**Kick-off: standard-size metal-gear steering servo**

Our buyer assembles steering and radio sets for a large maker of 1/10 radio-controlled cars. The present servos strip their gears in crashes, so the buyer wants a stronger metal-gear positioning servo that drops into the same chassis. We need 200,000 a year. The supply agreement is renewed yearly, so bought items should be of common types that more than one source makes.

**Fit**
- The body sits between posts, in a space 41 x 20.5 mm. The tray is open for the lead at the end next to the output shaft.
- Four 4 mm mounting screws stand on a 48 x 9.2 mm pattern. The shaft is on the long centre line, 10 mm from the pattern's middle.
- Height is at most 50 mm, from underside to shaft tip. Mass is at most 65 g.
- Existing steering arms fit a 25-tooth, 5.9 mm spline and are held by an M3 screw.

**Performance at 6 V**
- Stall torque is 12 kgf cm, held for 2 s: 12 kg pulling sideways on a 10 mm arm. Steady duty is 0.4 N m.
- Free speed is 390 degrees per second.
- Travel is 180 degrees, with no more than 1.5 degrees of play at the shaft.

**Electrical**
- Supply is 4.8 to 6 V from the receiver, with no more than 3 A drawn at stall.
- Command pulses of 0.5 to 2.5 ms cover the full travel.
- The lead reaches at least 250 mm and ends in the three-way, 2.54 mm receiver plug.

**Use**
- Cars run on dry, dusty tracks.
- If the electronics fail and drive the shaft past its travel, nothing inside may break.
- Hobby shops must be able to replace a stripped gear with a small screwdriver.

## Design

**What 12 kg on a 10 mm arm does**

The stall torque is 12 x 9.81 x 0.01 = 1.18 N m. The same pull loads the shaft sideways with 118 N at the arm, so the output bearings matter as much as the teeth.

Positions below are x from the output axis toward the motor, and z up from the underside.

**A motor as wide as the case allows**

With 1.2 mm walls the case is about 17.5 mm wide inside, so a 17 mm brushed motor, 18 mm long, is the limit. It stalls at 9 mN m and 2.5 A. Motor (2.4 ohm), lead, bridge, shunt and second cut-off (0.2 ohm) draw 6 / 2.6 = 2.3 A, which leaves 8.3 mN m.

The meshes are 10:48, 12:50, 13:49 and 14:41, together 221:1. At an assumed 65 % efficiency, 8.3 x 221 x 0.65 = 1.19 N m with a cold winding. After 2 s of stall it is 33 °C warmer and has 13 % more resistance, which leaves 2.1 A and about 1.07 N m. At 14,400 rpm under friction the shaft turns at 14,400 x 6 / 221 = 391 degrees per second. A higher ratio would miss the speed and a lower one would give still less torque.

| Choice | Taken | Alternative | Why it loses |
|---|---|---|---|
| Motor | upright, spur gears | lying, with a worm | worm at about 50 % and two spur meshes at 90 %: 8.3 x 221 x 0.4 = 0.73 N m |
| Reduction | four meshes | three | 6:1 each; a 10-tooth pinion needs a 60-tooth wheel, 18.4 mm across in module 0.3, and the case has 17.6 mm |
| Gear axes | folded on two pins | one pin each, in a row | 11 + 9.3 + 9.3 + 8.7 = 38.3 mm from output to motor; there is room for 20.4 mm |
| Last two meshes | hardened steel | brass | about 350 MPa at the tooth root, above brass's yield |
| Lower output bearing | bronze bush | 5 x 8 mm ball bearing | 190 N, about twice what that bearing is estimated to bear |
| Case | glass-filled nylon | aluminium | 14 g becomes 28 g, and the servo 69 g |

**Folding the train**

The centre pin at x = 11 carries gear 1 low and gear 3 high. The far pin at x = 20.3 carries gear 2. The motor, at x = 19.7, lies almost under the far pin, so that pin stands on a hollow turret that bridges the motor pinion. Gear 2 is a cup that turns round the turret and lifts its own pinion to gear 3. Gear 3's pinion points down to the output gear.

Tooth loads at stall, with a form factor of 0.3:
- Last mesh: 1,180 / 8.2 = 144 N on 3.4 mm of module 0.4, or 353 MPa.
- Third mesh: about 61 N on 2 mm of module 0.3, or 340 MPa.
- Second mesh: about 20 N on 1.2 mm, or 185 MPa. Half-hard C360 yields at about 310 MPa, so brass will do.
- First mesh: 8.3 / 1.5 = 5.5 N on 1 mm, or 61 MPa. Brass again.

A hob cannot run out against a wheel, so each compound gear is a pinion pressed into its wheel. One hobbed gear of each mesh is cut 0.045 mm thinner, to run free on moulded centres. The deck's seats for both pins and the motor have a position tolerance of 0.11 mm.

**Holding the output shaft**

The bearing centres are 8.2 mm apart. The arm's 118 N acts 13.15 mm above the lower one and puts 189 N on the upper bearing and 71 N on the lower. The gear force, 144 / cos 20° = 153 N, adds up to 33 N above and 120 N below. The worst sums are 222 N and 191 N.

- Above: an MR106 ball bearing, 6 x 10 x 2.5 mm, pressed into the cover. The shaft slips into it, so no press force passes through the balls.
- Below: an oil-filled bronze bush, 5 x 8 x 2.5 mm, on a spigot of the deck inside the gear. Its pressure is 191 / (8 x 2.05) = 12 MPa.

**Position and end stops**

An 11 mm potentiometer sits under the deck on the output axis. A nylon key joins its shaft to the output gear, with crush ribs that take out the play. The track covers 220 degrees. A peg on the gear meets lugs in the top cover at 100 degrees either way, so a runaway stops before the track ends. At stall the peg presses with 1,180 / 6 = 197 N. The blow of a rotor arriving at full speed is greater and isn't worked out yet.

**Board and lead**

The 0.8 mm board lies parts down under the motor, 0.6 mm off its end, with 3.6 mm below it for components, less at the middle and in the corners. Only the potentiometer's connector, 3.4 mm high, lies on its upper side, beside the motor. A controller compares pulse and potentiometer and switches an H-bridge. After 2 s of stall it cuts the current to 0.8 A, which still gives about 0.4 N m. If controller or bridge fails, that limit is lost, and a motor held on the stop would turn 2.3² x 2.4 = 12.7 W into heat until it burned out. So there is a second cut-off: a small controller with its own regulator reads the shunt too, and holds a transistor in the bridge's return closed. After 3 s above 1.2 A it opens the transistor until the supply is switched off. That limit lies between the 0.8 A of steady duty and the 4.8 / 2.6 = 1.8 A of a stall at 4.8 V. In 3 s, 12.7 x 3 = 38 J warm an assumed 2 g of winding by 38 / (2 x 0.39) = 49 °C, against 33 °C in the 2 s that the brief asks for. The transistor may add 0.02 ohm at most, as the torque has nothing to spare. The three-core lead leaves at the lower seam through a grommet that the closing case squeezes.

**Pieces**

At 200,000 a year, moulds for the case and for the output gear are justified. The case's walls carry 0.5 to 1 degree of draft.

| Piece | Material | Process |
|---|---|---|
| Middle case, bottom cover, top cover | PA6-GF30 | injection moulded |
| Output gear with shaft | 42CrMo4, nickel plated | metal injection moulded, tapped, hardened, ground on two running faces |
| First wheel | brass C260 | blanked, reamed, hobbed |
| Second wheel | brass C360 | turned, reamed, hobbed |
| Third wheel | 42CrMo4 | blanked, drilled, hobbed, hardened, ground in its bore |
| Motor pinion, first pinion | brass C360 | turned, hobbed |
| Second and third pinions | 16MnCr5 | turned, reamed, hobbed, case-hardened, ground |
| Deck bush, two pin bushes | brass C360 | turned, knurled, reamed |
| Potentiometer key | PA6 | injection moulded |
| Grommet | rubber | moulded |
| Control board | FR4 | etched, placed, reflowed |
| Label | PET | die-cut |
| Motor, potentiometer, MR106, bronze bush, 2 mm dowel pins, screws, lead plug, potentiometer connector | – | bought |

The output gear is moulded because its off-centre peg, blind key slot, teeth and spline then come in one step. Its gate lies on a filled tooth gap, in the sector that never meshes.

**Assembly and repair**

1. Press the deck bush with its centre pin, and then the far pin, into the middle case.
2. Fit the potentiometer and the motor from below. The motor's screws go in from above.
3. Fit gears 1 and 2, the bronze bush, key, output gear and gear 3. Grease them.
4. Fit the top cover with its bearing and pin bushes. Two tongues on the middle case clock it before the pins enter.
5. Slide the grommet onto the lead and solder the lead to the board. Plug in the potentiometer, solder the board to the motor, close the bottom cover and drive four 2 x 32 mm screws. They reach 6.2 mm into the top cover.

For repair, the same four screws release the top cover. Both pins only slip into its bushes, so the output gear and the three compound gears lift off. The motor's pinion is pressed on, and the motor is soldered to the board. If the potentiometer's three wires were soldered too, a stripped pinion would call for a soldering iron. So they plug into the board, and a spare motor with its pinion, board and lead goes in as one by screwdriver. With the gears off, two screws free the motor, and the wires have enough slack to unplug them with the board 10 mm below its seat.

**Check against the brief**

| Target | Verdict |
|---|---|
| Space 41 x 20.5 mm | met: 40.6 x 20.2 mm at the widest draft; the grommet stands out at the open end |
| Mounting screws, shaft position | met: 4.2 mm holes on 48 x 9.2 mm, shaft 10 mm from the middle |
| Height 50 mm | met: 44.4 mm |
| Mass 65 g | met by estimate: 55 g |
| Spline and M3 screw | met: 25 teeth on 5.9 mm, M3 thread 5.5 mm deep |
| Gears that survive crashes | not shown: the tooth loads are for stall only; the buyer must tell us the shock load, and the train be calculated for it |
| 12 kgf cm for 2 s | missed by calculation: 1.19 N m cold, about 1.07 N m after 2 s; a motor of lower resistance, still within 3 A, must be found and tested |
| 0.4 N m steady | to be tested for motor heat |
| 390 degrees per second | to be tested: 391 calculated |
| Travel 180 degrees | met: stops at 100 degrees either side |
| Play 1.5 degrees | to be tested: 0.67 in the teeth, about 1.3 in all |
| 3 A at stall | met: 2.3 A |
| Supply and pulses | to be tested with the firmware |
| Lead 250 mm, plug | met: 300 mm |
| Dust | to be tested: stepped lips at the seams, no seals |
| Runaway | not shown: the second cut-off opens after 3 s, with the winding about 49 °C warmer, but its heat from steady duty and its permitted temperature are still to be found; the rotor's blow is to be worked out for peg, teeth and lugs, and to be tested on the lugs |
| Gear replacement | met: the output gear and the three compound gears lift off, and the motor's pinion comes with a spare motor, board and lead |
| Common bought parts | met for the ball bearing and pins; second sources for the 32 mm case screws, bronze bush, motor, potentiometer and its connector to be confirmed |

Weak spots:
- The upper bearing works at about its static rating when arm and gear forces add up. That leaves no reserve for crashes, so a bearing of higher rating is needed.
- The far pin's socket has only about 0.6 mm of wall where it clears the first wheel. Its stress from the press fit and the stall load has to be calculated before release.
- About 1 % of a lot may run tight in the first mesh. The final current test has to find them.
- Upside down, the third wheel's rim may brush the far bush's flange with the gear's own weight.
- Nothing seals the servo against water.

design.py (build123d, millimetres) builds the pieces and their assembly, and ends with product, the parts list, where each made piece names the folder of its shop programs. Its other words: bodies: what moves as one, the first standing still; joins: how the copies of a body hold; joints: a tree, each at 0 in the pose drawn; couples: gears, screws, belts and cables; cables: drawn only; order: each copy with the way it comes from, and how far; show: about six seconds of the product at work; yearly: how many are made in a year; spec: the ratings, loads, sizes and flows of such a product; drives: what moves each axis; tools: tool points with their payload; tolerances: datums, sizes and fits that matter, by piece. Part 1 of 2:

FILE: design.py
"""Standard-size metal-gear RC servo, 12 kgf cm at 6 V. Z runs up the output shaft, X along the case away from the lead."""

from math import acos, asin, cos, degrees, pi, radians, sin, tan

from build123d import *


# Case
case_l, case_w, corner_r = 40.4, 20, 0.5
case_x = 10  # middle of the case, from the output axis
lead_end = case_x - case_l / 2
draft = 0.5
edge_r = 0.2
lower_seam, upper_seam = 6, 27.6
wall = 1.2
inner_r, floor_r = 0.6, 0.3  # inside corners: upright, and where a wall meets its floor
lip_t, lip_play = 0.75, 0.08  # locating lips at both seams
screw_inset, screw_d, screw_l = 2.3, 2, 32
screw_dx, screw_dy = case_l - 2 * screw_inset, case_w - 2 * screw_inset
screw_hole_d, pilot_d, post_r = 2.2, 1.6, 2.1
lead_in = 0.3

# Bottom cover
belly_h, belly_in = 3.8, 1.4  # rounded lower edges
recess_r, recess_h = 2.6, 1.8
screw_head_d, screw_head_h = 3.3, 1.2
dimple_d, dimple_h, sprue_d, sprue_taper = 2.6, 0.7, 1.4, 1  # the sprue is cut off flush in the dimple
floor_t, lower_lip_h = 1.3, 0.5

# Top cover
ear_z, ear_t, ear_span, ear_r = 27.8, 2.4, 56.2, 2
mount_dx, mount_dy, mount_d, mount_slot = 48, 9.2, 4.2, 2.4  # standard servo mounting pattern
ear_rib_t, ear_rib_l, ear_rib_h = 0.9, 6.6, 1.7
ejector_d, ejector_h, ejector_dx = 2.8, 0.1, 49.6
shoulder_z, plate_z, plate_inset = 36.6, 36.85, 0.45
platform_d, platform_z, platform_blend_r = 20.1, 38.7, 4
boss_d, boss_z, crown_d, crown_z, shaft_hole_d = 13.2, 39.9, 11.4, 40.15, 6.2
panel_x0, panel_x1, panel_w, panel_z = 11.6, 24.8, 17.7, 39.2
bulge_d, bulge_x, arc_r = 4.7, 11.3, 6.4
label_x, label_l, label_w, label_t, label_r, label_gap = 18, 10.4, 15.6, 0.2, 0.5, 0.3
ceiling_z = platform_z - wall
pilot_depth = 7.5
lug_t, lug_z, lug_core_d, lug_core_at = 4, 34, 1.2, (7.1, 1.7)  # stop lugs, cored against sink

# Gear train: module, teeth, profile shift, and the backlash taken off each tooth
pressure_angle, backlash, moulded_backlash = 20, 0.015, 0.02
wide_backlash = 0.045  # one hobbed gear of each mesh is cut thinner, to run free on the centres of a moulded case
motor_teeth, wheel_1_teeth = (0.3, 10, 0.4, backlash), (0.3, 48, -0.4, wide_backlash)
pinion_1_teeth, wheel_2_teeth = (0.3, 12, 0.4, backlash), (0.3, 50, -0.4, wide_backlash)
pinion_2_teeth, wheel_3_teeth = (0.3, 13, 0.4, backlash), (0.3, 49, -0.4, wide_backlash)
pinion_3_teeth, output_teeth = (0.4, 14, 0.3, wide_backlash), (0.4, 41, -0.3, moulded_backlash)
seat_zone, bore_zone = 0.11, 0.05  # position tolerances of the deck's seats for both pins and the motor, and of the first wheel's bore in its rim


def centres(a, b):
    return a[0] * (a[1] + b[1]) / 2


def tip_d(teeth):
    module, count, shift, _ = teeth
    return module * (count + 2 + 2 * shift)


centre_x = centres(output_teeth, pinion_3_teeth)
far_x = centre_x + centres(wheel_3_teeth, pinion_2_teeth)
motor_x = centre_x + centres(wheel_1_teeth, motor_teeth)

# Middle case
deck_z, deck_t, upper_lip_h = 25.7, 1.4, 0.8
deck_under = deck_z - deck_t
guide_l, guide_h = 8, 2.8  # tongues that clock the top cover before the pins meet its bushes
turret_d, turret_z, turret_roof = 7.2, 29.4, 1  # bridges the motor pinion
socket_d, socket_depth, socket_press = 4.6, 2, 0.015  # carries the far pin
wheel_gap = 0.25
pedestal_d, pedestal_rib_l, pedestal_rib_h, pot_bore_d = 6.4, 7, 2.5, 2.3
rib_t, cradle_dx, cradle_y, ledge_x, ledge_y, rib_step_z = 1, 6.5, 6.3, 4.5, 6.6, 6.8

# Pins and bushes: each pin is pressed in at the deck and slips into a bush of the top cover
pin_d, centre_pin_l, far_pin_l = 2, 14, 8
pin_over = 0.005  # middle of the ISO 8734 pins' m6, tight in the deck bush's reamed 2 mm
pin_seat_d, pin_bore_d = 2.01, 2.03  # reamed in the cover's bushes and in the pinions
bush_d, bush_knurl_d, bush_l, bush_flange_d, bush_flange_t, bush_chamfer = 4, 4.04, 2.2, 5, 0.3, 0.1
end_float, shaft_float = 0.2, 0.2  # of the compound gears and of the output shaft

# Compound gears: a pinion pressed into its wheel; the first two meshes are brass, the last two hardened steel
press, turned_press = 0.03, 0.04  # interference of the ground steel stubs and of the turned brass one
stub_1_d, stub_2_d, stub_3_d = 3, 3.175, 4.5  # reamed bores of the wheels, the second 1/8 inch
stub_chamfer, wheel_chamfer, bore_chamfer = 0.1, 0.2, 0.15
stub_relief_d, stub_relief_l = 2.1, 1.3  # keeps the first pinion's brass stub off the pin when its wheel squeezes it
wheel_1_t, wheel_2_t, wheel_3_t = 1, 1.2, 2
face_gap, drum_gap = 0.6, 0.5  # either side of the second wheel's teeth, and under the third wheel
pinion_3_l, motor_pinion_l = 3.9, 1.5
drum_d, drum_bore_d, drum_roof = 9.6, 7.8, 1.6
pinion_1_l, pinion_2_l = wheel_2_t + 2 * face_gap, wheel_3_t + drum_gap
gear_1_z = deck_under + bush_l
wheel_2_z = gear_1_z + wheel_1_t + face_gap
gear_3_z = gear_1_z + wheel_1_t + pinion_1_l
wheel_3_z = gear_3_z + pinion_3_l
drum_h = wheel_3_z - drum_gap - wheel_2_z
socket_z = wheel_2_z + drum_h - drum_roof
upper_bush_z = wheel_3_z + wheel_3_t + end_float
far_pin_z = socket_z - socket_depth

# Output bearings: bore, outside, width
upper_bearing, lower_bush = (6, 10, 2.5), (5, 8, 2.5)  # MR106 ball bearing, and an oil-filled bronze bush next to the mesh
ring_chamfer, ring_press = 0.15, 0.03  # the bearing is pressed into the cover, the bush onto the deck's spigot
shaft_play, bush_play, plating = 0.008, 0.02, 0.003  # the plated shaft (g5) slips into the bearing and runs on the bush (f7)
journal_d, recess_d = upper_bearing[0] - shaft_play - 2 * plating, lower_bush[1] + 2 * plating

# Output gear and shaft, heights from its underside
output_z = 28.6
skirt_d, skirt_h, output_face = 14.6, 1.2, 3.5
gate_w = 1.3  # the gate lies on a filled tooth gap, in the sector that never meshes
hub_d, hub_h, spline_h = 6.6, 8, 11.1
relief_d, relief_h = 6.4, 0.3  # clears the spigot; the rim round it rests on the bush
tip_z, spline_d, spline_tip_d, spline_chamfer = 44.4, 5.9, 4.9, 0.7  # 25T servo spline
spline_count, spline_root_d, spline_land = 25, 5.3, 0.14
spline_draft = 0.2  # the spline is moulded with the shaft
output_h = tip_z - output_z
bearing_z = output_z + hub_h + shaft_float
thread_d, thread_pitch, countersink_d = 3, 0.5, 4  # M3, for the arm's screw
thread_depth, tap_hole_depth, drill_point = 5.5, 7, 118
rated_arm, arm_z = 10, 43  # where the rated load acts
stop_d, stop_h, stop_radius, stop_angle = 2.2, 2.7, 6, 100  # peg moulded with the gear
slot_l, slot_w, slot_h, slot_r = 5.2, 3.4, 2.3, 1
key_l, key_h, key_play = 4.9, 2, 0.05
key_gate_x = 2.2  # one end is cut back, so that the gate's stub clears the slot
crush_r, crush, crush_dx, crush_angles = 0.25, 0.05, 2.4, (120, 240)  # ribs that take the play out of the key
key_z = output_z + lower_bush[2] + relief_h

# Motor
motor_d, motor_l, motor_boss_d, motor_boss_h, motor_shaft_d = 17, 18, 5, 1.2, 1.5
motor_screw_d, motor_screw_l, motor_screw_dy, motor_screw_hole_d = 1.6, 3, 11, 1.8
motor_play, motor_seat_band = 0.015, 0.075  # the drafted seat that centres the boss sets the first mesh: play a side at its mouth, and its size tolerance
end_cap_d, end_cap_h = 15.6, 0.6  # the nylon cap stands proud of the steel can
tag_w, tag_t, tag_l, tag_dy = 1.4, 0.3, 2, 11.6
motor_pinion_z = gear_1_z - 0.1

# Potentiometer
pot_d, pot_h, pot_play, pot_proud = 11, 5, 0.05, 0.25
pot_shaft_d, pot_flat, pot_lug_w = 2, 1.5, 2
pot_tag_x, pot_tag_pitch = -2.5, 2.5
pot_screw_x, pot_screw_l, pot_screw_head_d = 7.3, 5, 5

# Grommet and lead
lead_z, wire_d = 4.7, 1.4
straight_l, lead_sweep, sweep_r = 11, 45, 22  # the lead's bend
flange_w, flange_h, flange_t, flange_gap = 7.4, 4.8, 1.4, 0.15
nose_w, nose_h, nose_l, nose_taper, nose_blend_r = 5.7, 3.1, 3.6, 3, 0.3
notch_w, collar_w, collar_h, collar_t = 6, 7.2, 3.9, 1
notch_h = 2 * (lower_seam - lead_z)
squeeze = 0.35  # closing the case presses the throat onto the lead
throat_l = wall + flange_gap + 0.05
coil_x, coil_y, coil_r, coil_pitch, coil_turns = -66, -6, 17.5, 1.5, 2  # the rest of the 300 mm lead
plug_l, plug_w, plug_h, plug_pitch, contact_w = 14, 7.9, 2.6, 2.54, 1.7  # JR receiver plug

# Control board, parts side down
board_x0, board_x1, board_w, board_t, board_notch_r, board_boss_hole_d = -5.2, 27.9, 15.6, 0.8, 2.6, 5.4
board_gap = 0.6  # the case ribs hold the board off the motor's end
board_top = deck_under - motor_l - board_gap
lead_pad_x, lead_pad_pitch, lead_hole_d, lead_dip = -3.2, 2.5, 1, 0.9
pot_pad_x, pot_pad_y, pot_pad_pitch, pot_hole_d, pot_wire_d = -1, 4.2, 1.25, 0.5, 0.8
tag_hole_d = 1.6
pot_header_l, pot_header_w, pot_header_h, pot_header_back = 5.2, 5.5, 3.4, 0.6  # lies on the board, its mouth toward the motor
pot_plug_l, pot_plug_w, pot_plug_h, pot_plug_at, pot_plug_press = 4.4, 4.3, 2.4, 1.1, 0.02
pot_pin_w, pot_pin_l = 0.3, 2
loop_z = 9.4  # top of the slack in the potentiometer's wires, to plug them in with the board out

ON_BASE = (Align.CENTER, Align.CENTER, Align.MIN)
UNDER_TOP = (Align.CENTER, Align.CENTER, Align.MAX)
slope = tan(radians(draft))
screw_places = [(case_x + i * screw_dx / 2, j * screw_dy / 2) for i in (-1, 1) for j in (-1, 1)]
motor_screw_places = [(motor_x, j * motor_screw_dy / 2) for j in (-1, 1)]
lead_pads = [(lead_pad_x, j * lead_pad_pitch) for j in (-1, 0, 1)]
pot_pads = [(pot_pad_x, pot_pad_y + j * pot_pad_pitch) for j in (-1, 0, 1)]
motor_pads = [(motor_x, j * tag_dy / 2) for j in (-1, 1)]


def level(z):
    return Plane.XY.offset(z)


def polar(radius, angle):
    return (radius * cos(angle), radius * sin(angle))


def top_edges(builder):
    return builder.edges().group_by(Axis.Z)[-1]


def case_plan(z, inset=0, radius=corner_r):
    with BuildSketch(level(z)) as plan:
        with Locations((case_x, 0)):
            RectangleRounded(case_l - 2 * inset, case_w - 2 * inset, radius)
    return plan.sketch


def corner_plan(z, radius):
    """The four corners of the case, each out to a radius round its screw."""
    size = 12
    with BuildSketch(level(z)) as plan:
        with Locations((case_x, 0)), GridLocations(screw_dx + size - 2 * radius, screw_dy + size - 2 * radius, 2, 2):
            RectangleRounded(size, size, radius)
    return plan.sketch


def lip(z, height, inset):
    """A locating rim that enters the next case piece, between its screw posts."""
    with BuildPart() as rim:
        extrude(case_plan(z, inset), height, taper=draft)
        chamfer(top_edges(rim), edge_r)
        extrude(case_plan(z + height, inset + lip_t), -height, taper=draft, mode=Mode.SUBTRACT)
        extrude(corner_plan(z, post_r + lead_in), height, mode=Mode.SUBTRACT)
    return rim.part


def tooth_outline(teeth, z=0):
    """Involute spur teeth, the first on +X."""
    module, count, shift, thinning = teeth
    pressure = radians(pressure_angle)
    pitch_r = module * count / 2
    base_r, tip_r, root_r = pitch_r * cos(pressure), tip_d(teeth) / 2, pitch_r + module * (shift - 1.25)
    thickness = module * (pi / 2 + 2 * shift * tan(pressure)) - thinning

    def half_angle(r):
        roll = acos(min(base_r / r, 1))
        return thickness / (2 * pitch_r) + tan(pressure) - pressure - tan(roll) + roll

    start_r = base_r if base_r > root_r + 0.1 else root_r
    flank = [(r, half_angle(r)) for r in (start_r, (start_r + tip_r) / 2, tip_r)]
    foot, land, step = flank[0][1], flank[-1][1], 2 * pi / count
    with BuildLine() as tooth:
        ThreePointArc(*[polar(r, -a) for r, a in flank])
        ThreePointArc(polar(tip_r, -land), (tip_r, 0), polar(tip_r, land))
        ThreePointArc(*[polar(r, a) for r, a in reversed(flank)])
        ThreePointArc(polar(root_r, foot), polar(root_r, step / 2), polar(root_r, step - foot))
        if start_r > root_r:
            Line(polar(start_r, foot), polar(root_r, foot))
            Line(polar(root_r, step - foot), polar(start_r, step - foot))
    with BuildSketch(level(z)) as outline:
        make_face([edge.rotate(Axis.Z, 360 * k / count) for k in range(count) for edge in tooth.edges()])
    return outline.sketch


def turned(points):
    """A half section of (radius, height) points, to revolve about Z."""
    with BuildSketch(Plane.XZ) as section:
        with BuildLine():
            Polyline(*points, close=True)
        make_face()
    return section.sketch


def seat_section(d, mouth_z, end_z, mouth=lead_in):
    """Half section of a bore with a lead-in at its mouth."""
    inward = mouth if end_z > mouth_z else -mouth
    return turned([(0, mouth_z), (d / 2 + mouth, mouth_z), (d / 2, mouth_z + inward), (d / 2, end_z), (0, end_z)])


def seat(d, mouth_z, end_z, mouth=lead_in):
    with BuildPart() as bore:
        revolve(seat_section(d, mouth_z, end_z, mouth))
    return bore.part


def belly_section(plane, width):
    half, lean = width / 2, 2 * slope * (lower_seam - belly_h)
    with BuildSketch(plane) as section:
        with BuildLine():
            side = Line((half, lower_seam), (half - lean, belly_h))
            TangentArc(side @ 1, (half - belly_in, 0), tangent=side % 1)
            mirror(about=Plane.YZ)
            Line((-half, lower_seam), (half, lower_seam))
            Line((belly_in - half, 0), (half - belly_in, 0))
        make_face()
    return section.sketch


def notch_plan():
    side, sill, top = notch_w / 2, lead_z - notch_h / 2, lower_seam + wall
    with BuildSketch(Plane.YZ.offset(lead_end)) as plan:
        Polygon((0, sill), (side, sill), (side, lower_seam - 2 * lead_in), (side + lead_in, lower_seam), (side + lead_in, top), (0, top), align=None)
        mirror(about=Plane.YZ)
    return plan.sketch


def make_bottom_cover():
    lip_inset = wall - slope * (upper_seam - lower_seam) / 2 + lip_play
    with BuildPart() as room:
        extrude(case_plan(lower_seam, lip_inset + lip_t, inner_r), floor_t - lower_seam, taper=2 * draft)
        fillet(room.edges().group_by(Axis.Z)[0], floor_r)
        extrude(corner_plan(floor_t, recess_r + wall), recess_h, mode=Mode.SUBTRACT)
        extrude(corner_plan(floor_t, post_r + 0.1), lower_seam - floor_t, taper=2 * draft, mode=Mode.SUBTRACT)
    with BuildPart() as cover:
        extrude(belly_section(Plane.XZ.shift_origin((case_x, 0, 0)), case_l), case_w, both=True)
        extrude(belly_section(Plane.YZ.offset(case_x), case_w), case_l, both=True, mode=Mode.INTERSECT)
        fillet([e for e in cover.edges() if e.bounding_box().size.Z > 1], corner_r)
        add(room.part, mode=Mode.SUBTRACT)
        add(lip(lower_seam, lower_lip_h, lip_inset))
        # Screw recesses and holes
        extrude(corner_plan(0, recess_r), recess_h, mode=Mode.SUBTRACT)
        with BuildSketch(level(lower_seam)):
            with Locations(*screw_places):
                Circle(screw_hole_d / 2 + 0.1)
        extrude(amount=-lower_seam, taper=2 * draft, mode=Mode.SUBTRACT)
        # Notch for the grommet's throat, with a lead-in, and pocket for its collar
        extrude(notch_plan(), 1.5 * wall, both=True, mode=Mode.SUBTRACT)
        with BuildSketch(level(lower_seam + lower_lip_h)):
            with Locations((lead_end + lip_inset - lip_play, 0)):
                Rectangle(2 * collar_t, collar_w + 0.4, align=(Align.MIN, Align.CENTER))
        extrude(amount=lead_z - collar_h / 2 - 0.2 - lower_seam - lower_lip_h, taper=draft, mode=Mode.SUBTRACT)
        # Gate dimple round the root of the sprue, with a pad behind it that keeps the floor even
        with Locations((case_x, 0, floor_t)):
            Cone(dimple_d / 2 + 2 * wall, dimple_d / 2 + wall / 2, dimple_h, align=ON_BASE)
        with Locations((case_x, 0)):
            Cone(dimple_d / 2, dimple_d / 2 - 0.05, dimple_h, align=ON_BASE, mode=Mode.SUBTRACT)
            Cone(sprue_d / 2, sprue_d / 2 + dimple_h * tan(radians(sprue_taper)), dimple_h, align=ON_BASE)
    return cover.part


def make_middle_case():
    height = upper_seam - lower_seam
    flare = slope * height / 2
    depth = deck_under - lower_seam
    seat_z = deck_under - pot_h + pot_proud
    seat_r = pot_d / 2 + pot_play
    with BuildPart() as room:
        extrude(case_plan(lower_seam, wall - flare, inner_r), depth, taper=draft)
        fillet(top_edges(room), floor_r)
        extrude(corner_plan(deck_under, post_r + slope * depth), -depth, taper=draft, mode=Mode.SUBTRACT)
    # Ribs that cradle the motor; their feet stand inside the bottom cover's lip and carry the board
    with BuildPart() as ribs:
        with BuildSketch(level(deck_under)):
            for x, y in ((motor_x - cradle_dx, cradle_y), (ledge_x, ledge_y)):
                reach = (case_w - wall) / 2 - y
                with Locations((x, 0)), GridLocations(1, 2 * y + reach, 1, 2):
                    Rectangle(rib_t + 0.2, reach)
        extrude(amount=board_top - deck_under, taper=draft)
        with Locations((case_x, 0, rib_step_z)), GridLocations(1, board_w + case_w, 1, 2):
            Box(case_l, case_w, rib_step_z, align=UNDER_TOP, mode=Mode.SUBTRACT)
    with BuildPart() as guides:
        with BuildSketch(level(deck_z)):
            span = case_w - 2 * (wall + lip_play - slope * (upper_seam - deck_z))
            with Locations((centre_x, 0)), GridLocations(1, span - rib_t, 1, 2):
                Rectangle(guide_l, rib_t)
        extrude(amount=upper_seam + guide_h - deck_z, taper=draft)
        chamfer(top_edges(guides), lead_in)
    with BuildPart() as well:
        extrude(case_plan(upper_seam, wall + lip_play + lip_t), deck_z - upper_seam, taper=draft)
        extrude(corner_plan(deck_z, post_r + lead_in), upper_seam - deck_z, mode=Mode.SUBTRACT)
    with BuildPart() as turret:
        with Locations((far_x, 0, deck_z)):
            Cone(turret_d / 2 + 0.05, turret_d / 2, turret_z - deck_z, align=ON_BASE)
        with Locations((far_x, 0, turret_z)):
            Cone(socket_d / 2 + 0.05, socket_d / 2, socket_z - turret_z, align=ON_BASE)
        with Locations((centre_x, 0, deck_z)):
            clear_r = tip_d(wheel_1_teeth) / 2 + wheel_gap
            Cone(clear_r, clear_r + slope * (socket_z - deck_z), socket_z - deck_z, align=ON_BASE, mode=Mode.SUBTRACT)
    with BuildPart() as case:
        extrude(case_plan(lower_seam, -flare, corner_r + flare), height, taper=draft)
        add([room.part, well.part], mode=Mode.SUBTRACT)
        add([lip(upper_seam, upper_lip_h, wall + lip_play), ribs.part, guides.part])
        with BuildSketch(level(lower_seam)):
            with Locations(*screw_places):
                Circle(screw_hole_d / 2 + slope * height)
        extrude(amount=height, taper=draft, mode=Mode.SUBTRACT)
        # Far pin's turret over the motor pinion, open toward the first wheel
        add(turret.part)
        with Locations((motor_x, 0, deck_under)):
            Cone(motor_boss_d / 2 + motor_play, motor_boss_d / 2 - motor_play, turret_z - turret_roof - deck_under, align=ON_BASE, mode=Mode.SUBTRACT)
        with Locations((far_x, 0)):
            add(seat(pin_d - socket_press, socket_z, far_pin_z), mode=Mode.SUBTRACT)
        with Locations(level(deck_under)), Locations(*motor_screw_places):
            Cylinder(motor_screw_hole_d / 2, deck_t, align=ON_BASE, mode=Mode.SUBTRACT)
        # Boss for the centre pin's bush
        boss_top = gear_1_z - bush_flange_t
        with Locations((centre_x, 0, deck_z)):
            Cone(bush_d / 2 + wall + lead_in, bush_d / 2 + wall, boss_top - deck_z, align=ON_BASE)
        with Locations((centre_x, 0)):
            add(seat(bush_d, boss_top, deck_under), mode=Mode.SUBTRACT)
        # Ribbed pedestal for the lower bush
        spigot_r, spigot_top = (lower_bush[0] + ring_press) / 2, output_z + lower_bush[2]
        revolve(turned([(0, deck_z), (pedestal_d / 2 + 0.05, deck_z), (pedestal_d / 2, output_z), (spigot_r, output_z),
                        (spigot_r, spigot_top - lead_in), (spigot_r - lead_in, spigot_top), (0, spigot_top)]))
        for angle in (90, 180, 270):
            with BuildSketch(Plane.XZ.rotated((0, 0, angle))):
                Polygon((0, deck_z), (pedestal_rib_l, deck_z), (pedestal_d / 2, deck_z + pedestal_rib_h), (0, deck_z + pedestal_rib_h), align=None)
            extrude(amount=rib_t / 2, both=True)
        with BuildSketch(level(deck_under)):
            Circle(pot_bore_d / 2 + 0.05)
        extrude(amount=spigot_top - deck_under, taper=draft, mode=Mode.SUBTRACT)
        # Potentiometer seat with its keyway and screw boss
        with Locations(level(seat_z)):
            Cone(seat_r + rib_t, seat_r + rib_t + 0.1, deck_under - seat_z, align=ON_BASE)
            with Locations((pot_screw_x, 0)):
                Cone(post_r - 0.2, post_r - 0.1, deck_under - seat_z, align=ON_BASE)
        with BuildSketch(level(seat_z)):
            Circle(seat_r + 0.05)
        extrude(amount=deck_under - seat_z, taper=draft, mode=Mode.SUBTRACT)
        with BuildSketch(level(seat_z)):
            with Locations((-seat_r, 0)):
                Rectangle(3 * rib_t, pot_lug_w + 0.25)
        extrude(amount=deck_under - seat_z, taper=draft, mode=Mode.SUBTRACT)
        with BuildSketch(level(seat_z)):
            with Locations((pot_screw_x, 0)):
                Circle(pilot_d / 2 + 0.02)
        extrude(amount=pot_screw_l + 0.5, taper=draft, mode=Mode.SUBTRACT)
    return case.part


def rounded_pad(sketch, height):
    """A raised pad with draft and an eased top edge."""
    with BuildPart() as pad:
        extrude(sketch, height, taper=draft)
        fillet(top_edges(pad), edge_r * 0.75)
    return pad.part


def disc_plan(z, d, x=0):
    with BuildSketch(level(z)) as plan:
        with Locations((x, 0)):
            Circle(d / 2)
    return plan.sketch


def strip_plan(z, x0, x1, width, radius=corner_r / 2):
    with BuildSketch(level(z)) as plan:
        with Locations(((x0 + x1) / 2, 0)):
            RectangleRounded(x1 - x0, width, radius)
    return plan.sketch


def make_top_cover():
    ear_top = ear_z + ear_t
    room_top = plate_z - wall
    mouth_z = bearing_z - shaft_float
    bush_seat_z = upper_bush_z + bush_flange_t
    lug_angle = 180 - stop_angle - degrees(asin(stop_d / 2 / stop_radius))
    with BuildPart() as room:
        extrude(case_plan(upper_seam, wall, inner_r), room_top - upper_seam, taper=draft)
        fillet(top_edges(room), floor_r)
        extrude(corner_plan(room_top, post_r + slope * (room_top - upper_seam)), upper_seam - room_top, taper=draft, mode=Mode.SUBTRACT)
        for plan in (disc_plan(room_top, platform_d - 2 * wall - 0.4), strip_plan(room_top, 0, panel_x1 - wall, panel_w - 2.1, inner_r), disc_plan(room_top, 2 * (arc_r - wall), far_x)):
            extrude(plan, ceiling_z - room_top, taper=2 * draft)
        # Bearing seat, bush bosses and the two stop lugs
        extrude(disc_plan(ceiling_z, upper_bearing[1] + 2 * wall), mouth_z - ceiling_z, taper=draft, mode=Mode.SUBTRACT)
        for x in (centre_x, far_x):
            extrude(disc_plan(ceiling_z, bush_d + 2 * rib_t, x), bush_seat_z - ceiling_z, taper=draft, mode=Mode.SUBTRACT)
        with BuildSketch(level(ceiling_z)):
            for side, hand in ((1, Align.MAX), (-1, Align.MIN)):
                with Locations(Rot(Z=side * lug_angle)):
                    with Locations((upper_bearing[1] / 2 + lead_in + 0.05, 0)):
                        Rectangle(case_w / 2, lug_t, align=(Align.MIN, hand))
                    with Locations((lug_core_at[0], -side * lug_core_at[1])):
                        Circle(lug_core_d / 2, mode=Mode.SUBTRACT)
            with Locations((centre_x, 0)):
                Circle(tip_d(wheel_3_teeth) / 2 + wheel_gap, mode=Mode.SUBTRACT)
        extrude(amount=lug_z - ceiling_z, taper=draft, mode=Mode.SUBTRACT)
    with BuildPart() as ears:
        add(rounded_pad(strip_plan(ear_z, case_x - ear_span / 2, case_x + ear_span / 2, case_w - 2 * slope * (ear_z - upper_seam), ear_r), ear_t))
        with BuildSketch(level(ear_z)):
            with Locations((case_x, 0)):
                with GridLocations(mount_dx, mount_dy, 2, 2):
                    Circle(mount_d / 2)
                with GridLocations(mount_dx + 2 * mount_d, mount_dy, 2, 2):
                    Rectangle(2 * mount_d, mount_slot)
        extrude(amount=ear_t, mode=Mode.SUBTRACT)
        with Locations((case_x, 0, ear_z)), GridLocations(ejector_dx, 1, 2, 1):
            Cylinder(ejector_d / 2, ejector_h, align=ON_BASE, mode=Mode.SUBTRACT)
    with BuildPart() as ear_ribs:
        root = case_l / 2 - wall / 2
        with BuildSketch(Plane.XZ.shift_origin((case_x, 0, 0))):
            Polygon((root, ear_top - wall), (case_l / 2 + ear_rib_l, ear_top - wall), (case_l / 2 + ear_rib_l, ear_top), (root, ear_top + ear_rib_h), align=None)
            mirror(about=Plane.YZ)
        extrude(amount=ear_rib_t / 2, both=True)
        fillet([e for e in ear_ribs.edges() if e.length > ear_rib_l and e.center().Z > ear_top], ear_rib_t / 3)
    with BuildSketch(level(room_top)) as platform:
        Circle(platform_d / 2)
        Rectangle(panel_x1 - wall, panel_w - 0.1, align=(Align.MIN, Align.CENTER))
        fillet(platform.vertices().filter_by(lambda v: 0 < v.X < platform_d / 2), platform_blend_r)
    with BuildPart() as cover:
        add(rounded_pad(case_plan(upper_seam), shoulder_z - upper_seam))
        add(rounded_pad(case_plan(shoulder_z, plate_inset, corner_r / 2), plate_z - shoulder_z))
        # Round platform, flush with the side walls and blended into the deck
        add(rounded_pad(platform.sketch, platform_z - room_top))
        extrude(case_plan(upper_seam), crown_z - upper_seam, taper=draft, mode=Mode.INTERSECT)
        add(rounded_pad(disc_plan(shoulder_z, 2 * arc_r, far_x), platform_z - shoulder_z))
        # Label panel, bulge over the centre pin, stepped bearing boss
        add(rounded_pad(strip_plan(shoulder_z, panel_x0, panel_x1, panel_w), panel_z - shoulder_z))
        add(rounded_pad(disc_plan(shoulder_z, bulge_d, bulge_x), panel_z - shoulder_z))
        add(rounded_pad(disc_plan(shoulder_z, boss_d), boss_z - shoulder_z))
        add(rounded_pad(disc_plan(shoulder_z, crown_d), crown_z - shoulder_z))
        extrude(strip_plan(panel_z, label_x - label_l / 2 - label_gap, label_x + label_l / 2 + label_gap, label_w + 2 * label_gap, label_r), -label_t, mode=Mode.SUBTRACT)
        add([ears.part, ear_ribs.part])
        add(room.part, mode=Mode.SUBTRACT)
        seat_r, seat_top = (upper_bearing[1] - ring_press) / 2, bearing_z + upper_bearing[2]
        revolve(turned([(0, mouth_z), (seat_r + lead_in, mouth_z), (seat_r, mouth_z + lead_in), (seat_r, seat_top), (seat_r - 0.7, seat_top), (seat_r - 0.8, seat_top + 0.15),
                        (shaft_hole_d / 2, seat_top + 0.15), (shaft_hole_d / 2, crown_z), (0, crown_z)]), mode=Mode.SUBTRACT)
        # Seats for the bushes, and room for the centre pin's tip under the bulge
        with Locations((centre_x, 0), (far_x, 0)):
            add(seat(bush_d, bush_seat_z, upper_bush_z + bush_l), mode=Mode.SUBTRACT)
        with Locations((centre_x, 0, deck_under + centre_pin_l + end_float)):
            Cylinder(pin_d / 2 + 0.1, bush_l, align=UNDER_TOP, mode=Mode.SUBTRACT)
        with BuildSketch(level(upper_seam)):
            with Locations(*screw_places):
                Circle(pilot_d / 2 + 0.04)
        extrude(amount=pilot_depth, taper=draft, mode=Mode.SUBTRACT)
        with Locations(level(upper_seam)), Locations(*screw_places):
            Cone(screw_hole_d / 2, pilot_d / 2, lead_in, align=ON_BASE, mode=Mode.SUBTRACT)
    return cover.part


def make_label():
    with BuildPart() as label:
        with BuildSketch():
            RectangleRounded(label_l, label_w, label_r)
        extrude(amount=label_t)
    return label.part


def grommet_bore_plan(x):
    with BuildSketch(Plane.YZ.offset(x)) as plan:
        SlotOverall(3 * wire_d, wire_d)
    return plan.sketch


def make_grommet():
    """Along X, with the flange's inner face at the origin."""
    with BuildPart() as grommet:
        with BuildSketch(Plane.YZ):
            RectangleRounded(flange_w, flange_h, 0.7)
        extrude(amount=-flange_t)
        fillet(grommet.edges().group_by(Axis.X)[0], 0.4)
        with BuildSketch(Plane.YZ.offset(-flange_t)):
            RectangleRounded(nose_w, nose_h, 1.2)
        extrude(amount=-nose_l, taper=nose_taper)
        root = grommet.faces().filter_by(Plane.YZ).sort_by(Axis.X)[1].inner_wires()[0]
        fillet(root.edges(), nose_blend_r)
        fillet(grommet.edges().group_by(Axis.X)[0], edge_r)
        with BuildSketch(Plane.YZ):
            RectangleRounded(notch_w + squeeze, notch_h + squeeze, 0.3)
        extrude(amount=throat_l)
        with BuildSketch(Plane.YZ.offset(throat_l)):
            RectangleRounded(collar_w, collar_h, 0.5)
        extrude(amount=collar_t)
        extrude(grommet_bore_plan(0), flange_t + nose_l, both=True, mode=Mode.SUBTRACT)
    return grommet.part


def spline_outline(z):
    """Straight-flanked serrations with a narrow land on each crest."""
    step, land = 2 * pi / spline_count, spline_land / spline_d
    tooth = [(spline_d / 2, -land), (spline_d / 2, land), (spline_root_d / 2, step / 2)]
    with BuildSketch(level(z)) as outline:
        Polygon(*[polar(r, k * step + angle) for k in range(spline_count) for r, angle in tooth], align=None)
    return outline.sketch


def key_slot_plan(z, flare=0):
    with BuildSketch(level(z)) as plan:
        RectangleRounded(slot_l + 2 * flare, slot_w + 2 * flare, slot_r + flare)
    return plan.sketch


def output_gear_blank(stock=0):
    """The gear as moulded, with grinding stock on its journal and in its recess."""
    gear_r, journal_r, deep = tip_d(output_teeth) / 2, journal_d / 2 + stock, lower_bush[2]
    with BuildPart() as spline:
        extrude(spline_outline(spline_h), output_h - spline_h, taper=spline_draft)
        revolve(turned([(spline_tip_d / 2, output_h), (spline_d - spline_tip_d / 2, output_h - 2 * spline_chamfer), (spline_d, output_h)]), mode=Mode.SUBTRACT)
    with BuildPart() as stop:
        extrude(disc_plan(skirt_h + output_face, stop_d, -stop_radius), stop_h, taper=draft)
        fillet(top_edges(stop), lead_in)
    with BuildPart() as gear:
        revolve(turned([(0, 0), (skirt_d / 2, 0), (skirt_d / 2, skirt_h), (hub_d / 2 + 0.05, skirt_h), (hub_d / 2, hub_h), (journal_r, hub_h),
                        (journal_r, spline_h - lead_in), (spline_d / 2 + 0.01, spline_h), (0, spline_h)]))
        extrude(tooth_outline(output_teeth, skirt_h), output_face)
        with Locations((0, 0, skirt_h)):
            Box(gear_r - 0.05, gate_w, output_face, align=(Align.MAX, Align.CENTER, Align.MIN))
        add([spline.part, stop.part])
        # Recess that runs on the bush, and key slot with its lead-in
        revolve(seat_section(recess_d - 2 * stock, 0, deep, lead_in + stock), mode=Mode.SUBTRACT)
        extrude(disc_plan(deep, relief_d), relief_h, mode=Mode.SUBTRACT)
        extrude(key_slot_plan(deep + relief_h), slot_h, mode=Mode.SUBTRACT)
        extrude(key_slot_plan(deep + relief_h, lead_in), lead_in, taper=45, mode=Mode.SUBTRACT)
    return gear.part


def make_output_gear():
    core_r, core_z, thread_z = (thread_d - thread_pitch) / 2, output_h - tap_hole_depth, output_h - thread_depth
    with BuildPart() as gear:
        add(output_gear_blank())
        # Countersunk M3 hole
        revolve(turned([(0, output_h), (countersink_d / 2, output_h), (thread_d / 2, output_h - (countersink_d - thread_d) / 2), (thread_d / 2, thread_z),
                        (core_r, thread_z), (core_r, core_z), (0, core_z - core_r / tan(radians(drill_point / 2)))]), mode=Mode.SUBTRACT)
    return gear.part


def flat_wheel(teeth, thickness, bore):
    with BuildPart() as wheel:
        extrude(tooth_outline(teeth), thickness)
        revolve(seat_section(bore, thickness, 0, wheel_chamfer), mode=Mode.SUBTRACT)
    return wheel.part


def make_first_wheel():
    return flat_wheel(wheel_1_teeth, wheel_1_t, stub_1_d)


def make_second_wheel():
    with BuildPart() as wheel:
        Cylinder(drum_d / 2, drum_h, align=ON_BASE)
        chamfer(top_edges(wheel), lead_in)
        extrude(tooth_outline(wheel_2_teeth), wheel_2_t)
        Cylinder(drum_bore_d / 2, drum_h - drum_roof, align=ON_BASE, mode=Mode.SUBTRACT)
        revolve(seat_section(stub_2_d, drum_h, 0, wheel_chamfer), mode=Mode.SUBTRACT)
    return wheel.part


def make_third_wheel():
    return flat_wheel(wheel_3_teeth, wheel_3_t, stub_3_d)


def stub_pinion(teeth, face, seat_d, seat_l, stub_down=True, relieved=False, tight=press):
    """Teeth above z = 0, and below it the stub that its wheel is pressed on; the bore has a lead-in at the end that goes onto the pin first."""
    with BuildPart() as pinion:
        Cylinder((seat_d + tight) / 2, seat_l, align=UNDER_TOP)
        chamfer(pinion.edges().group_by(Axis.Z)[0], stub_chamfer)
        extrude(tooth_outline(teeth), face)
        revolve(seat_section(pin_bore_d, -seat_l, face, bore_chamfer) if stub_down else seat_section(pin_bore_d, face, -seat_l), mode=Mode.SUBTRACT)
        if relieved:
            with Locations(level(-seat_l)):
                Cylinder(stub_relief_d / 2, stub_relief_l, align=ON_BASE, mode=Mode.SUBTRACT)
    return pinion.part


def make_first_pinion():
    return stub_pinion(pinion_1_teeth, pinion_1_l, stub_1_d, wheel_1_t, relieved=True, tight=turned_press)


def make_second_pinion():
    return stub_pinion(pinion_2_teeth, pinion_2_l, stub_2_d, drum_roof)


def make_third_pinion():
    return stub_pinion(pinion_3_teeth, pinion_3_l, stub_3_d, wheel_3_t, stub_down=False)


def make_motor_pinion():
    with BuildPart() as pinion:
        extrude(tooth_outline(motor_teeth), motor_pinion_l)
        Hole((motor_shaft_d - 0.05) / 2)
    return pinion.part


def flanged_bush(bore):
    """The flange's face is at the origin, with a lead-in for the pin; a straight knurl, drawn at its mean diameter, cuts its crests into the moulding."""
    with BuildPart() as bush:
        Cylinder(bush_knurl_d / 2, bush_l, align=UNDER_TOP)
        chamfer(bush.edges().group_by(Axis.Z)[0], bush_chamfer)
        Cylinder(bush_flange_d / 2, bush_flange_t, align=UNDER_TOP)
        revolve(seat_section(bore, 0, -bush_l), mode=Mode.SUBTRACT)
    return bush.part


def make_pin_bush():
    return flanged_bush(pin_seat_d)


def make_deck_bush():
    return flanged_bush(pin_d)


def pot_flat_plan(z, play=0):
    with BuildSketch(level(z)) as plan:
        Circle(pot_shaft_d / 2 + play)
        with Locations((pot_flat - pot_shaft_d / 2 + play, 0)):
            Rectangle(pot_shaft_d, pot_shaft_d, align=(Align.MIN, Align.CENTER), mode=Mode.SUBTRACT)
    return plan.sketch


def crush_rib(lead_in_end):
    with BuildPart() as rib:
        Cylinder(crush_r, key_h - edge_r, align=ON_BASE)
        chamfer(rib.edges().group_by(Axis.Z)[lead_in_end], lead_in / 2)
    return rib.part


def make_key():
    """Clear of both the slot and the D shaft, and tight on each by its crush ribs."""
    outer_rib, inner_rib, stand = crush_rib(-1), crush_rib(0), crush_r - crush
    with BuildPart() as key:
        with BuildSketch():
            RectangleRounded(key_l, slot_w - 2 * key_play, slot_r)
            with Locations((key_gate_x, 0)):
                Rectangle(key_l, slot_w, align=(Align.MIN, Align.CENTER), mode=Mode.SUBTRACT)
        extrude(amount=key_h)
        chamfer(top_edges(key), edge_r)
        extrude(pot_flat_plan(0, key_play), key_h, mode=Mode.SUBTRACT)
        with GridLocations(crush_dx, slot_w - 2 * stand, 2, 2):
            add(outer_rib)
        with Locations((0, 0, edge_r)):
            with Locations((pot_flat - pot_shaft_d / 2 + stand, 0)), GridLocations(1, pot_shaft_d / 2, 1, 2):
                add(inner_rib)
            with Locations(*[polar(pot_shaft_d / 2 + stand, radians(angle)) for angle in crush_angles]):
                add(inner_rib)
    return key.part


def board_plan():
    with BuildSketch() as plan:
        add(strip_plan(0, board_x0, board_x1, board_w))
        add(corner_plan(0, board_notch_r), mode=Mode.SUBTRACT)
        with Locations((motor_x, 0)):
            Circle(board_boss_hole_d / 2, mode=Mode.SUBTRACT)
    return plan.sketch


def make_control_board():
    """Parts side up; it is fitted turned over about X."""
    with BuildPart() as board:
        extrude(board_plan(), board_t)
        for pads, d in ((lead_pads, lead_hole_d), (pot_pads, pot_hole_d), (motor_pads, tag_hole_d)):
            with Locations(*[(x, -y) for x, y in pads]):
                Hole(d / 2)
    return board.part


# Bought parts


def make_motor_can():
    """Front face at the origin, shaft along +Z."""
    with BuildPart() as can:
        Cylinder(motor_d / 2, motor_l - end_cap_h, align=UNDER_TOP)
        fillet(top_edges(can), 0.8)
        extrude(disc_plan(-motor_l, end_cap_d), end_cap_h)
        Cylinder(motor_boss_d / 2, motor_boss_h, align=ON_BASE)
        chamfer(top_edges(can), lead_in)
        with Locations(level(-motor_l)):
            Cylinder(motor_boss_d / 2, motor_boss_h, align=UNDER_TOP)
            with GridLocations(1, tag_dy, 1, 2):
                Box(tag_w, tag_t, tag_l, align=UNDER_TOP)
        with Locations(level(-motor_l - 0.5)):
            Cylinder(motor_shaft_d / 2 + 0.02, 2 * motor_l, align=ON_BASE, mode=Mode.SUBTRACT)
        with Locations(level(-motor_l + 3)):
            Cylinder(5.7, motor_l - 6.5, align=ON_BASE, mode=Mode.SUBTRACT)
        with GridLocations(1, motor_screw_dy, 1, 2):
            Cylinder(motor_screw_d / 2, 2.5, align=UNDER_TOP, mode=Mode.SUBTRACT)
    return can.part


def make_motor_rotor():
    with BuildPart() as rotor:
        with Locations(level(-motor_l - 0.45)):
            Cylinder(motor_shaft_d / 2, motor_l + 0.45 + motor_pinion_z + motor_pinion_l - deck_under, align=ON_BASE)
        with Locations(level(-motor_l + 3.1)):
            Cylinder(5.4, motor_l - 6.7, align=ON_BASE)
    return rotor.part


def make_pot_body():
    """Front face at the origin, shaft along +Z."""
    with BuildPart() as body:
        Cylinder(pot_d / 2, pot_h, align=UNDER_TOP)
        chamfer(top_edges(body), lead_in)
        with Locations((-pot_d / 2, 0, -0.5)):
            Box(2 * rib_t, pot_lug_w, pot_h - 1, align=UNDER_TOP)
        with Locations((pot_tag_x, 0, -pot_h)), GridLocations(1, pot_tag_pitch, 1, 3):
            Box(tag_t, 1, tag_l, align=UNDER_TOP)
        Cylinder(pot_shaft_d / 2 + 0.02, pot_h - 1, align=UNDER_TOP, mode=Mode.SUBTRACT)
        with Locations(level(-1.5)):
            Cylinder(4.2, 1.6, align=UNDER_TOP, mode=Mode.SUBTRACT)
    return body.part


def make_pot_shaft():
    with BuildPart() as shaft:
        with Locations(level(1.05 - pot_h)):
            Cylinder(pot_shaft_d / 2, key_z - deck_under + pot_h - 1.05, align=ON_BASE)
        with Locations(level(-1.55)):
            Cylinder(4, 1.5, align=UNDER_TOP)
        extrude(pot_flat_plan(key_z - deck_under), key_h - 0.1)
    return shaft.part


def bearing_ring(size, outer):
    bore, outside, width = size
    with BuildPart() as ring:
        with BuildSketch():
            Circle(outside / 2 if outer else (bore + outside) / 4 - 0.05)
            Circle((bore + outside) / 4 if outer else bore / 2, mode=Mode.SUBTRACT)
        extrude(amount=width)
        rims = ring.edges().filter_by(GeomType.CIRCLE).group_by(SortBy.RADIUS)
        chamfer(rims[-1] if outer else rims[0], ring_chamfer)
    return ring.part


def make_upper_inner_ring():
    return bearing_ring(upper_bearing, False)


def make_upper_outer_ring():
    return bearing_ring(upper_bearing, True)


def make_lower_bush():
    bore, outside, width = lower_bush
    with BuildPart() as bush:
        Cylinder((outside - bush_play) / 2, width, align=ON_BASE)
        Hole(bore / 2)
        chamfer(bush.edges().filter_by(GeomType.CIRCLE), ring_chamfer)
    return bush.part


def dowel(d, length):
    with BuildPart() as pin:
        Cylinder((d + pin_over) / 2, length, align=ON_BASE)
        chamfer(pin.edges().filter_by(GeomType.CIRCLE), d / 10)
    return pin.part


def make_centre_pin():
    return dowel(pin_d, centre_pin_l)


def make_far_pin():
    return dowel(pin_d, far_pin_l)


def pan_screw(d, length, head_d, head_h, point_d, point_l, washer_d=0):
    """Cross-recessed pan head on z = 0, shank toward -Z."""
    with BuildPart() as screw:
        Cylinder(head_d / 2, head_h, align=ON_BASE)
        fillet(top_edges(screw), 0.45 * head_h)
        if washer_d:
            Cylinder(washer_d / 2, head_h / 3, align=ON_BASE)
        revolve(turned([(0, 0), (d / 2, 0), (d / 2, point_l - length), (point_d / 2, -length), (0, -length)]))
        for plane in (Plane.XZ, Plane.YZ):
            with BuildSketch(plane):
                Polygon((-0.35 * head_d, head_h), (-0.12 * head_d, 0.2 * head_h), (0.12 * head_d, 0.2 * head_h), (0.35 * head_d, head_h), align=None)
            extrude(amount=0.09 * head_d, both=True, mode=Mode.SUBTRACT)
    return screw.part


def make_case_screw():
    return pan_screw(screw_d, screw_l, screw_head_d, screw_head_h, 1, 0.8)


def make_motor_screw():
    return pan_screw(motor_screw_d, motor_screw_l, 3.2, 1.3, 1.2, 0.2)


def make_pot_screw():
    return pan_screw(screw_d, pot_screw_l, screw_head_d, screw_head_h, 1, 0.8, pot_screw_head_d)


def make_plug_housing():
    """Along X from the wires' end, lying on z = 0; two chamfers key it."""
    with BuildPart() as housing:
        Box(plug_l, plug_w, plug_h, align=(Align.MIN, Align.CENTER, Align.MIN))
        chamfer(housing.edges().filter_by(Axis.X).group_by(Axis.Z)[0], 0.5)
        with Locations((0, 0, plug_h / 2)), GridLocations(1, plug_pitch, 1, 3):
            Box(plug_l - 1, contact_w, contact_w, align=(Align.MIN, Align.CENTER, Align.CENTER), mode=Mode.SUBTRACT)
            Box(plug_l, 0.9, 0.9, align=(Align.MIN, Align.CENTER, Align.CENTER), mode=Mode.SUBTRACT)
        with Locations((0.6 * plug_l, 0, plug_h / 2)), GridLocations(1, plug_pitch, 1, 3):
            Box(3, 1.3, plug_h, align=ON_BASE, mode=Mode.SUBTRACT)
    return housing.part


def make_plug_contact():
    with BuildPart() as contact:
        Box(plug_l - 3, contact_w, contact_w, align=(Align.MIN, Align.CENTER, Align.CENTER))
        with Locations((plug_l - 3, 0)):
            Box(5, 0.7, 0.7, align=(Align.MAX, Align.CENTER, Align.CENTER), mode=Mode.SUBTRACT)
    return contact.part


def make_pot_header():
    """On the board's face, with its row of pins at the origin and its mouth toward +X."""
    with BuildPart() as header:
        with Locations((-pot_header_back, 0, 0)):
            Box(pot_header_l, pot_header_w, pot_header_h, align=(Align.MIN, Align.CENTER, Align.MIN))
        with Locations((pot_plug_at, 0, pot_header_h / 2)):
            Box(pot_header_l, pot_plug_w, pot_plug_h, align=(Align.MIN, Align.CENTER, Align.CENTER), mode=Mode.SUBTRACT)
        with Locations((pot_plug_at, 0, pot_header_h / 2)), GridLocations(1, pot_pad_pitch, 1, 3):
            Box(pot_pin_l, pot_pin_w, pot_pin_w, align=(Align.MIN, Align.CENTER, Align.CENTER))
        with GridLocations(1, pot_pad_pitch, 1, 3):
            Box(pot_pin_w, pot_pin_w, board_t + 0.5, align=UNDER_TOP)
    return header.part


def make_pot_plug():
    """Along X from its front end; the wires enter at the back."""
    with BuildPart() as plug_body:
        Box(pot_plug_l, pot_plug_w + pot_plug_press, pot_plug_h - 0.1, align=(Align.MIN, Align.CENTER, Align.CENTER))
        with GridLocations(1, pot_pad_pitch, 1, 3):
            Box(pot_pin_l + 0.2, pot_pin_w + 0.2, pot_pin_w + 0.2, align=(Align.MIN, Align.CENTER, Align.CENTER), mode=Mode.SUBTRACT)
    return plug_body.part


def facing_left(teeth):
    """The turn that brings a tooth gap to -X, where the mating gear has a tooth."""
    return (0, 0, 180 + 180 / teeth[1])


grommet_x = lead_end - flange_gap
contact_setback = 2


def lead_core(side):
    """One core of the lead, from its pad through the grommet and round the coil to its plug contact."""
    y, on_floor, outward, nose_x = side * wire_d, wire_d / 2, [-1, 0, 0], grommet_x - flange_t - nose_l
    way = [([lead_pad_x, side * lead_pad_pitch, board_top - board_t], [-1, 0, -1]),
           ([board_x0, side * (lead_pad_pitch + wire_d) / 2, board_top - board_t - lead_dip], [-1, -side / 4, 0]),
           ([grommet_x + throat_l + collar_t, y, lead_z], outward),
           ([nose_x, y, lead_z], outward),
           ([nose_x - straight_l, y, lead_z - 0.4], outward)]
    sweep = radians(lead_sweep)
    way.append(([nose_x - straight_l - (sweep_r + y) * sin(sweep), (sweep_r + y) * cos(sweep) - sweep_r, lead_z - 0.6], [-cos(sweep), -sin(sweep), 0]))
    for k in range(8 * coil_turns + 1):
        angle = radians(-90 - 45 * k)
        dx, dy = polar(coil_r - y, angle)
        way.append(([coil_x + dx, coil_y + dy, on_floor + coil_pitch * (coil_turns - k / 8)], [sin(angle), -cos(angle), 0]))
    way += [([coil_x - coil_r / 2 + y, coil_y - coil_r / 2, on_floor + 0.3], [0, 1, 0]),
            ([coil_x, coil_y - side * plug_pitch, plug_h / 2], [1, 0, 0]),
            ([coil_x + contact_setback, coil_y - side * plug_pitch, plug_h / 2], [1, 0, 0])]
    return [["case", place, heading] for place, heading in way]

def pot_wire(side):
    """From its tag down and round a bight of slack into the back of its plug."""
    radius, end_x, end_z = pot_pads[side + 1][1], pot_pad_x + pot_plug_at + pot_plug_l, board_top + pot_header_h / 2
    way = [([pot_tag_x, -side * pot_tag_pitch, deck_under - pot_h - tag_l], [0, 0, -1])]
    for k, angle in enumerate((-90, 0, 90)):
        dx, dy = polar(radius, radians(angle))
        way.append(([end_x + dx, dy, loop_z - k * (loop_z - end_z) / 2], [-dy / radius, dx / radius, 0]))
    return [["case", place, heading] for place, heading in way]


if __name__ == "__main__":
    pin_bush, case_screw, motor_screw, plug_contact = make_pin_bush(), make_case_screw(), make_motor_screw(), make_plug_contact()
    over, plug = (180, 0, 0), Location((coil_x, coil_y, 0))
    assembly = Compound(children=[
        Location((0, 0, 0)) * make_middle_case(),  # Middle case-1
        Location((0, 0, 0)) * make_bottom_cover(),  # Bottom cover-1
        Location((0, 0, 0)) * make_top_cover(),  # Top cover-1
        *[Location((x, y, recess_h), over) * case_screw for x, y in screw_places],  # Case screw
        Location((label_x, 0, panel_z - label_t)) * make_label(),  # Label-1
        Location((grommet_x, 0, lead_z)) * make_grommet(),  # Grommet-1
        Location((0, 0, output_z)) * make_output_gear(),  # Output gear-1
        Location((0, 0, bearing_z)) * make_upper_inner_ring(),  # Upper bearing inner ring-1
        Location((0, 0, bearing_z)) * make_upper_outer_ring(),  # Upper bearing outer ring-1
        Location((0, 0, output_z)) * make_lower_bush(),  # Lower bush-1
        Location((0, 0, key_z)) * make_key(),  # Potentiometer key-1
        Location((0, 0, deck_under)) * make_pot_body(),  # Potentiometer-1
        Location((0, 0, deck_under)) * make_pot_shaft(),  # Potentiometer shaft-1
        Location((pot_screw_x, 0, deck_under - pot_h), over) * make_pot_screw(),  # Potentiometer screw-1
        Location((centre_x, 0, gear_1_z)) * make_deck_bush(),  # Deck bush-1
        *[Location((x, 0, upper_bush_z), over) * pin_bush for x in (centre_x, far_x)],  # Pin bush
        Location((centre_x, 0, deck_under)) * make_centre_pin(),  # Centre pin-1
        Location((far_x, 0, far_pin_z)) * make_far_pin(),  # Far pin-1
        Location((centre_x, 0, gear_1_z)) * make_first_wheel(),  # First wheel-1
        Location((centre_x, 0, gear_3_z - pinion_1_l)) * make_first_pinion(),  # First pinion-1
        Location((far_x, 0, wheel_2_z), facing_left(wheel_2_teeth)) * make_second_wheel(),  # Second wheel-1
        Location((far_x, 0, wheel_2_z + drum_h), facing_left(pinion_2_teeth)) * make_second_pinion(),  # Second pinion-1
        Location((centre_x, 0, wheel_3_z + wheel_3_t), over) * make_third_wheel(),  # Third wheel-1
        Location((centre_x, 0, wheel_3_z), facing_left(pinion_3_teeth)) * Rot(*over) * make_third_pinion(),  # Third pinion-1
        Location((motor_x, 0, deck_under)) * make_motor_can(),  # Motor-1
        Location((motor_x, 0, deck_under)) * make_motor_rotor(),  # Motor rotor-1
        Location((motor_x, 0, motor_pinion_z), facing_left(motor_teeth)) * make_motor_pinion(),  # Motor pinion-1
        *[Location((x, y, deck_z)) * motor_screw for x, y in motor_screw_places],  # Motor screw
        Location((0, 0, board_top), over) * make_control_board(),  # Control board-1
        Location((pot_pad_x, pot_pad_y, board_top)) * make_pot_header(),  # Potentiometer header-1
        Location((pot_pad_x + pot_plug_at, pot_pad_y, board_top + pot_header_h / 2)) * make_pot_plug(),  # Potentiometer plug-1
        plug * make_plug_housing(),  # Plug housing-1
        *[plug * Location((contact_setback, side * plug_pitch, plug_h / 2)) * plug_contact for side in (-1, 0, 1)],  # Plug contact
    ])


def made(folder, material, finish):
    return {"folder": folder, "material": material, "finish": finish}


def bought(name, material, finish, grams, **more):
    return {"bought": name, "material": material, "finish": finish, "grams": grams, **more}


def thread(male, d, pitch, start, end):
    return {"male": male, "d": d, "pitch": pitch, "from": start, "to": end}


def spindle(name, x, z):
    return {"name": name, "type": "hinge", "on": "case", "moves": name, "at": [x, 0, z], "axis": [0, 0, 1]}


def mesh(follows, drive, pinion, wheel, between):
    return {"follows": follows, "drive": drive, "ratio": -wheel[1] / pinion[1], "between": between}


def gear_seat(x, z, d, zone=seat_zone, **more):
    return {"at": [x, 0, z], "d": d, "position": zone, **more}


def from_above(*copies, travel=20):
    return {"put": list(copies), "from": [0, 0, 1], "travel": travel}


def from_below(*copies, travel=35):
    return {"put": list(copies), "from": [0, 0, -1], "travel": travel}


def pressed_pair(name, wheel, pinion, put=from_above):
    return {"group": name, "steps": [{"put": [wheel]}, put(pinion, travel=8)]}


MOTOR = "brushed DC motor 17 x 18 mm, 6 V, 15000 rpm, stall 9 mNm at 2.5 A, knurled 1.5 mm shaft, nylon end cap"
POT = "servo potentiometer 11 mm, 5k linear, 220 deg, 2 mm D shaft"
UPPER_BEARING = "ball bearing MR106 6 x 10 x 2.5"
PLUG = "JR servo plug, 3 way, 2.54 mm, 3 A, with crimp contacts"
POT_PLUG = "wire-to-board connector, 3 way, 1.25 mm, side entry, with crimp contacts"
CASE, CASE_BLACK = "PA6-GF30", "#26262a plastic"
GEAR_STEEL, PINION_STEEL = "alloy steel 42CrMo4", "case-hardening steel 16MnCr5"
case_screws = [f"Case screw-{k}" for k in (1, 2, 3, 4)]
contacts = [f"Plug contact-{k}" for k in (1, 2, 3)]

product = {
    "name": "Standard metal-gear RC servo, 12 kg",
    "yearly": 200000,
    "pieces": {
        "Middle case": made("middle_case", CASE, CASE_BLACK),
        "Bottom cover": made("bottom_cover", CASE, CASE_BLACK),
        "Top cover": made("top_cover", CASE, CASE_BLACK),
        "Label": made("label", "PET", "#e0202c plastic"),
        "Grommet": made("grommet", "rubber", "black rubber"),
        "Output gear": made("output_gear", GEAR_STEEL, "nickel"),
        "Potentiometer key": made("potentiometer_key", "PA6", "white plastic"),
        "Pin bush": made("pin_bush", "brass C360", "brass"),
        "Deck bush": made("deck_bush", "brass C360", "brass"),
        "First wheel": made("first_wheel", "brass C260", "brass"),
        "Second wheel": made("second_wheel", "brass C360", "brass"),
        "Third wheel": made("third_wheel", GEAR_STEEL, "steel"),
        "First pinion": made("first_pinion", "brass C360", "brass"),
        "Second pinion": made("second_pinion", PINION_STEEL, "steel"),
        "Third pinion": made("third_pinion", PINION_STEEL, "steel"),
        "Motor pinion": made("motor_pinion", "brass C360", "brass"),
        "Control board": made("control_board", "FR4", "green"),
        "Case screw": bought(f"pan-head thread-forming screw PA {screw_d} x {screw_l}, cross recess", "steel", "blackened steel", 0.7, threads=[thread(True, screw_d, -0.8, [0, 0, -screw_l + 10], [0, 0, -screw_l])]),
        "Motor screw": {"bought": f"ISO7045 M{motor_screw_d}x{motor_screw_l}"},
        "Potentiometer screw": bought("washer-head thread-forming screw PWA 2 x 5, cross recess", "steel", "zinc steel", 0.25, threads=[thread(True, screw_d, -0.8, [0, 0, 0], [0, 0, -pot_screw_l])]),
        "Centre pin": bought(f"hardened dowel pin {pin_d} x {centre_pin_l}, ISO 8734", "hardened steel", "steel", 0.34),
        "Far pin": bought(f"hardened dowel pin {pin_d} x {far_pin_l}, ISO 8734", "hardened steel", "steel", 0.19),
        "Upper bearing inner ring": bought(UPPER_BEARING, "bearing steel 100Cr6", "steel", 0.25),
        "Upper bearing outer ring": bought(UPPER_BEARING, "bearing steel 100Cr6", "steel", 0.35),
        "Lower bush": bought("sintered bronze bush 5 x 8 x 2.5, oil-filled", "sintered bronze", "bronze", 0.5),
        "Motor": bought(MOTOR, "steel", "zinc steel", 12, threads=[thread(False, motor_screw_d, 0.35, [0, y, 0], [0, y, -2.5]) for x, y in motor_screw_places]),
        "Motor rotor": bought(MOTOR, "steel", "copper", 6),
        "Potentiometer": bought(POT, "PBT-GF30", "#2f6b4f plastic", 1.2),
        "Potentiometer shaft": bought(POT, "brass", "brass", 0.4),
        "Plug housing": bought(PLUG, "PA6", "black plastic", 0.25),
        "Plug contact": bought(PLUG, "phosphor bronze", "gold", 0.08),
        "Potentiometer header": bought(POT_PLUG, "PA6", "white plastic", 0.1),
        "Potentiometer plug": bought(POT_PLUG, "PA6", "white plastic", 0.1),
    },
    "bodies": {
        "case": ["Middle case-1"],
        "output": ["Output gear-1", "Upper bearing inner ring-1", "Potentiometer key-1", "Potentiometer shaft-1"],
        "third gear": ["Third wheel-1", "Third pinion-1"],
        "second gear": ["Second wheel-1", "Second pinion-1"],
        "first gear": ["First wheel-1", "First pinion-1"],
        "rotor": ["Motor rotor-1", "Motor pinion-1"],
    },
    # The shaft only slips into the upper bearing, so no press force passes through its balls.
    "joins": [
        ["First pinion-1", "First wheel-1", "press"],
        ["Second pinion-1", "Second wheel-1", "press"],
        ["Third pinion-1", "Third wheel-1", "press"],
        ["Motor rotor-1", "Motor pinion-1", "press"],
        ["Upper bearing outer ring-1", "Top cover-1", "press"],
        ["Lower bush-1", "Middle case-1", "press"],
        ["Potentiometer key-1", "Potentiometer shaft-1", "press"],  # on crush ribs; the flat and the slot carry the torque
        ["Potentiometer key-1", "Output gear-1", "press"],
        ["Deck bush-1", "Middle case-1", "press"],
        ["Centre pin-1", "Deck bush-1", "press"],
        ["Far pin-1", "Middle case-1", "press"],
        ["Pin bush-1", "Top cover-1", "press"],
        ["Pin bush-2", "Top cover-1", "press"],
        ["Control board-1", "Motor-1", "solder"],
        ["Potentiometer header-1", "Control board-1", "solder"],
        ["Potentiometer plug-1", "Potentiometer header-1", "press"],  # pulls out by hand
        ["Label-1", "Top cover-1", "glue"],  # self-adhesive
    ],
    "joints": [
        {**spindle("output", 0, bearing_z), "range": [-90, 90]},  # the controller's; the stop peg meets its lugs at 100 deg
        spindle("third gear", centre_x, wheel_3_z),
        spindle("second gear", far_x, wheel_2_z + drum_h),
        spindle("first gear", centre_x, gear_3_z - pinion_1_l),
        spindle("rotor", motor_x, deck_under),
    ],
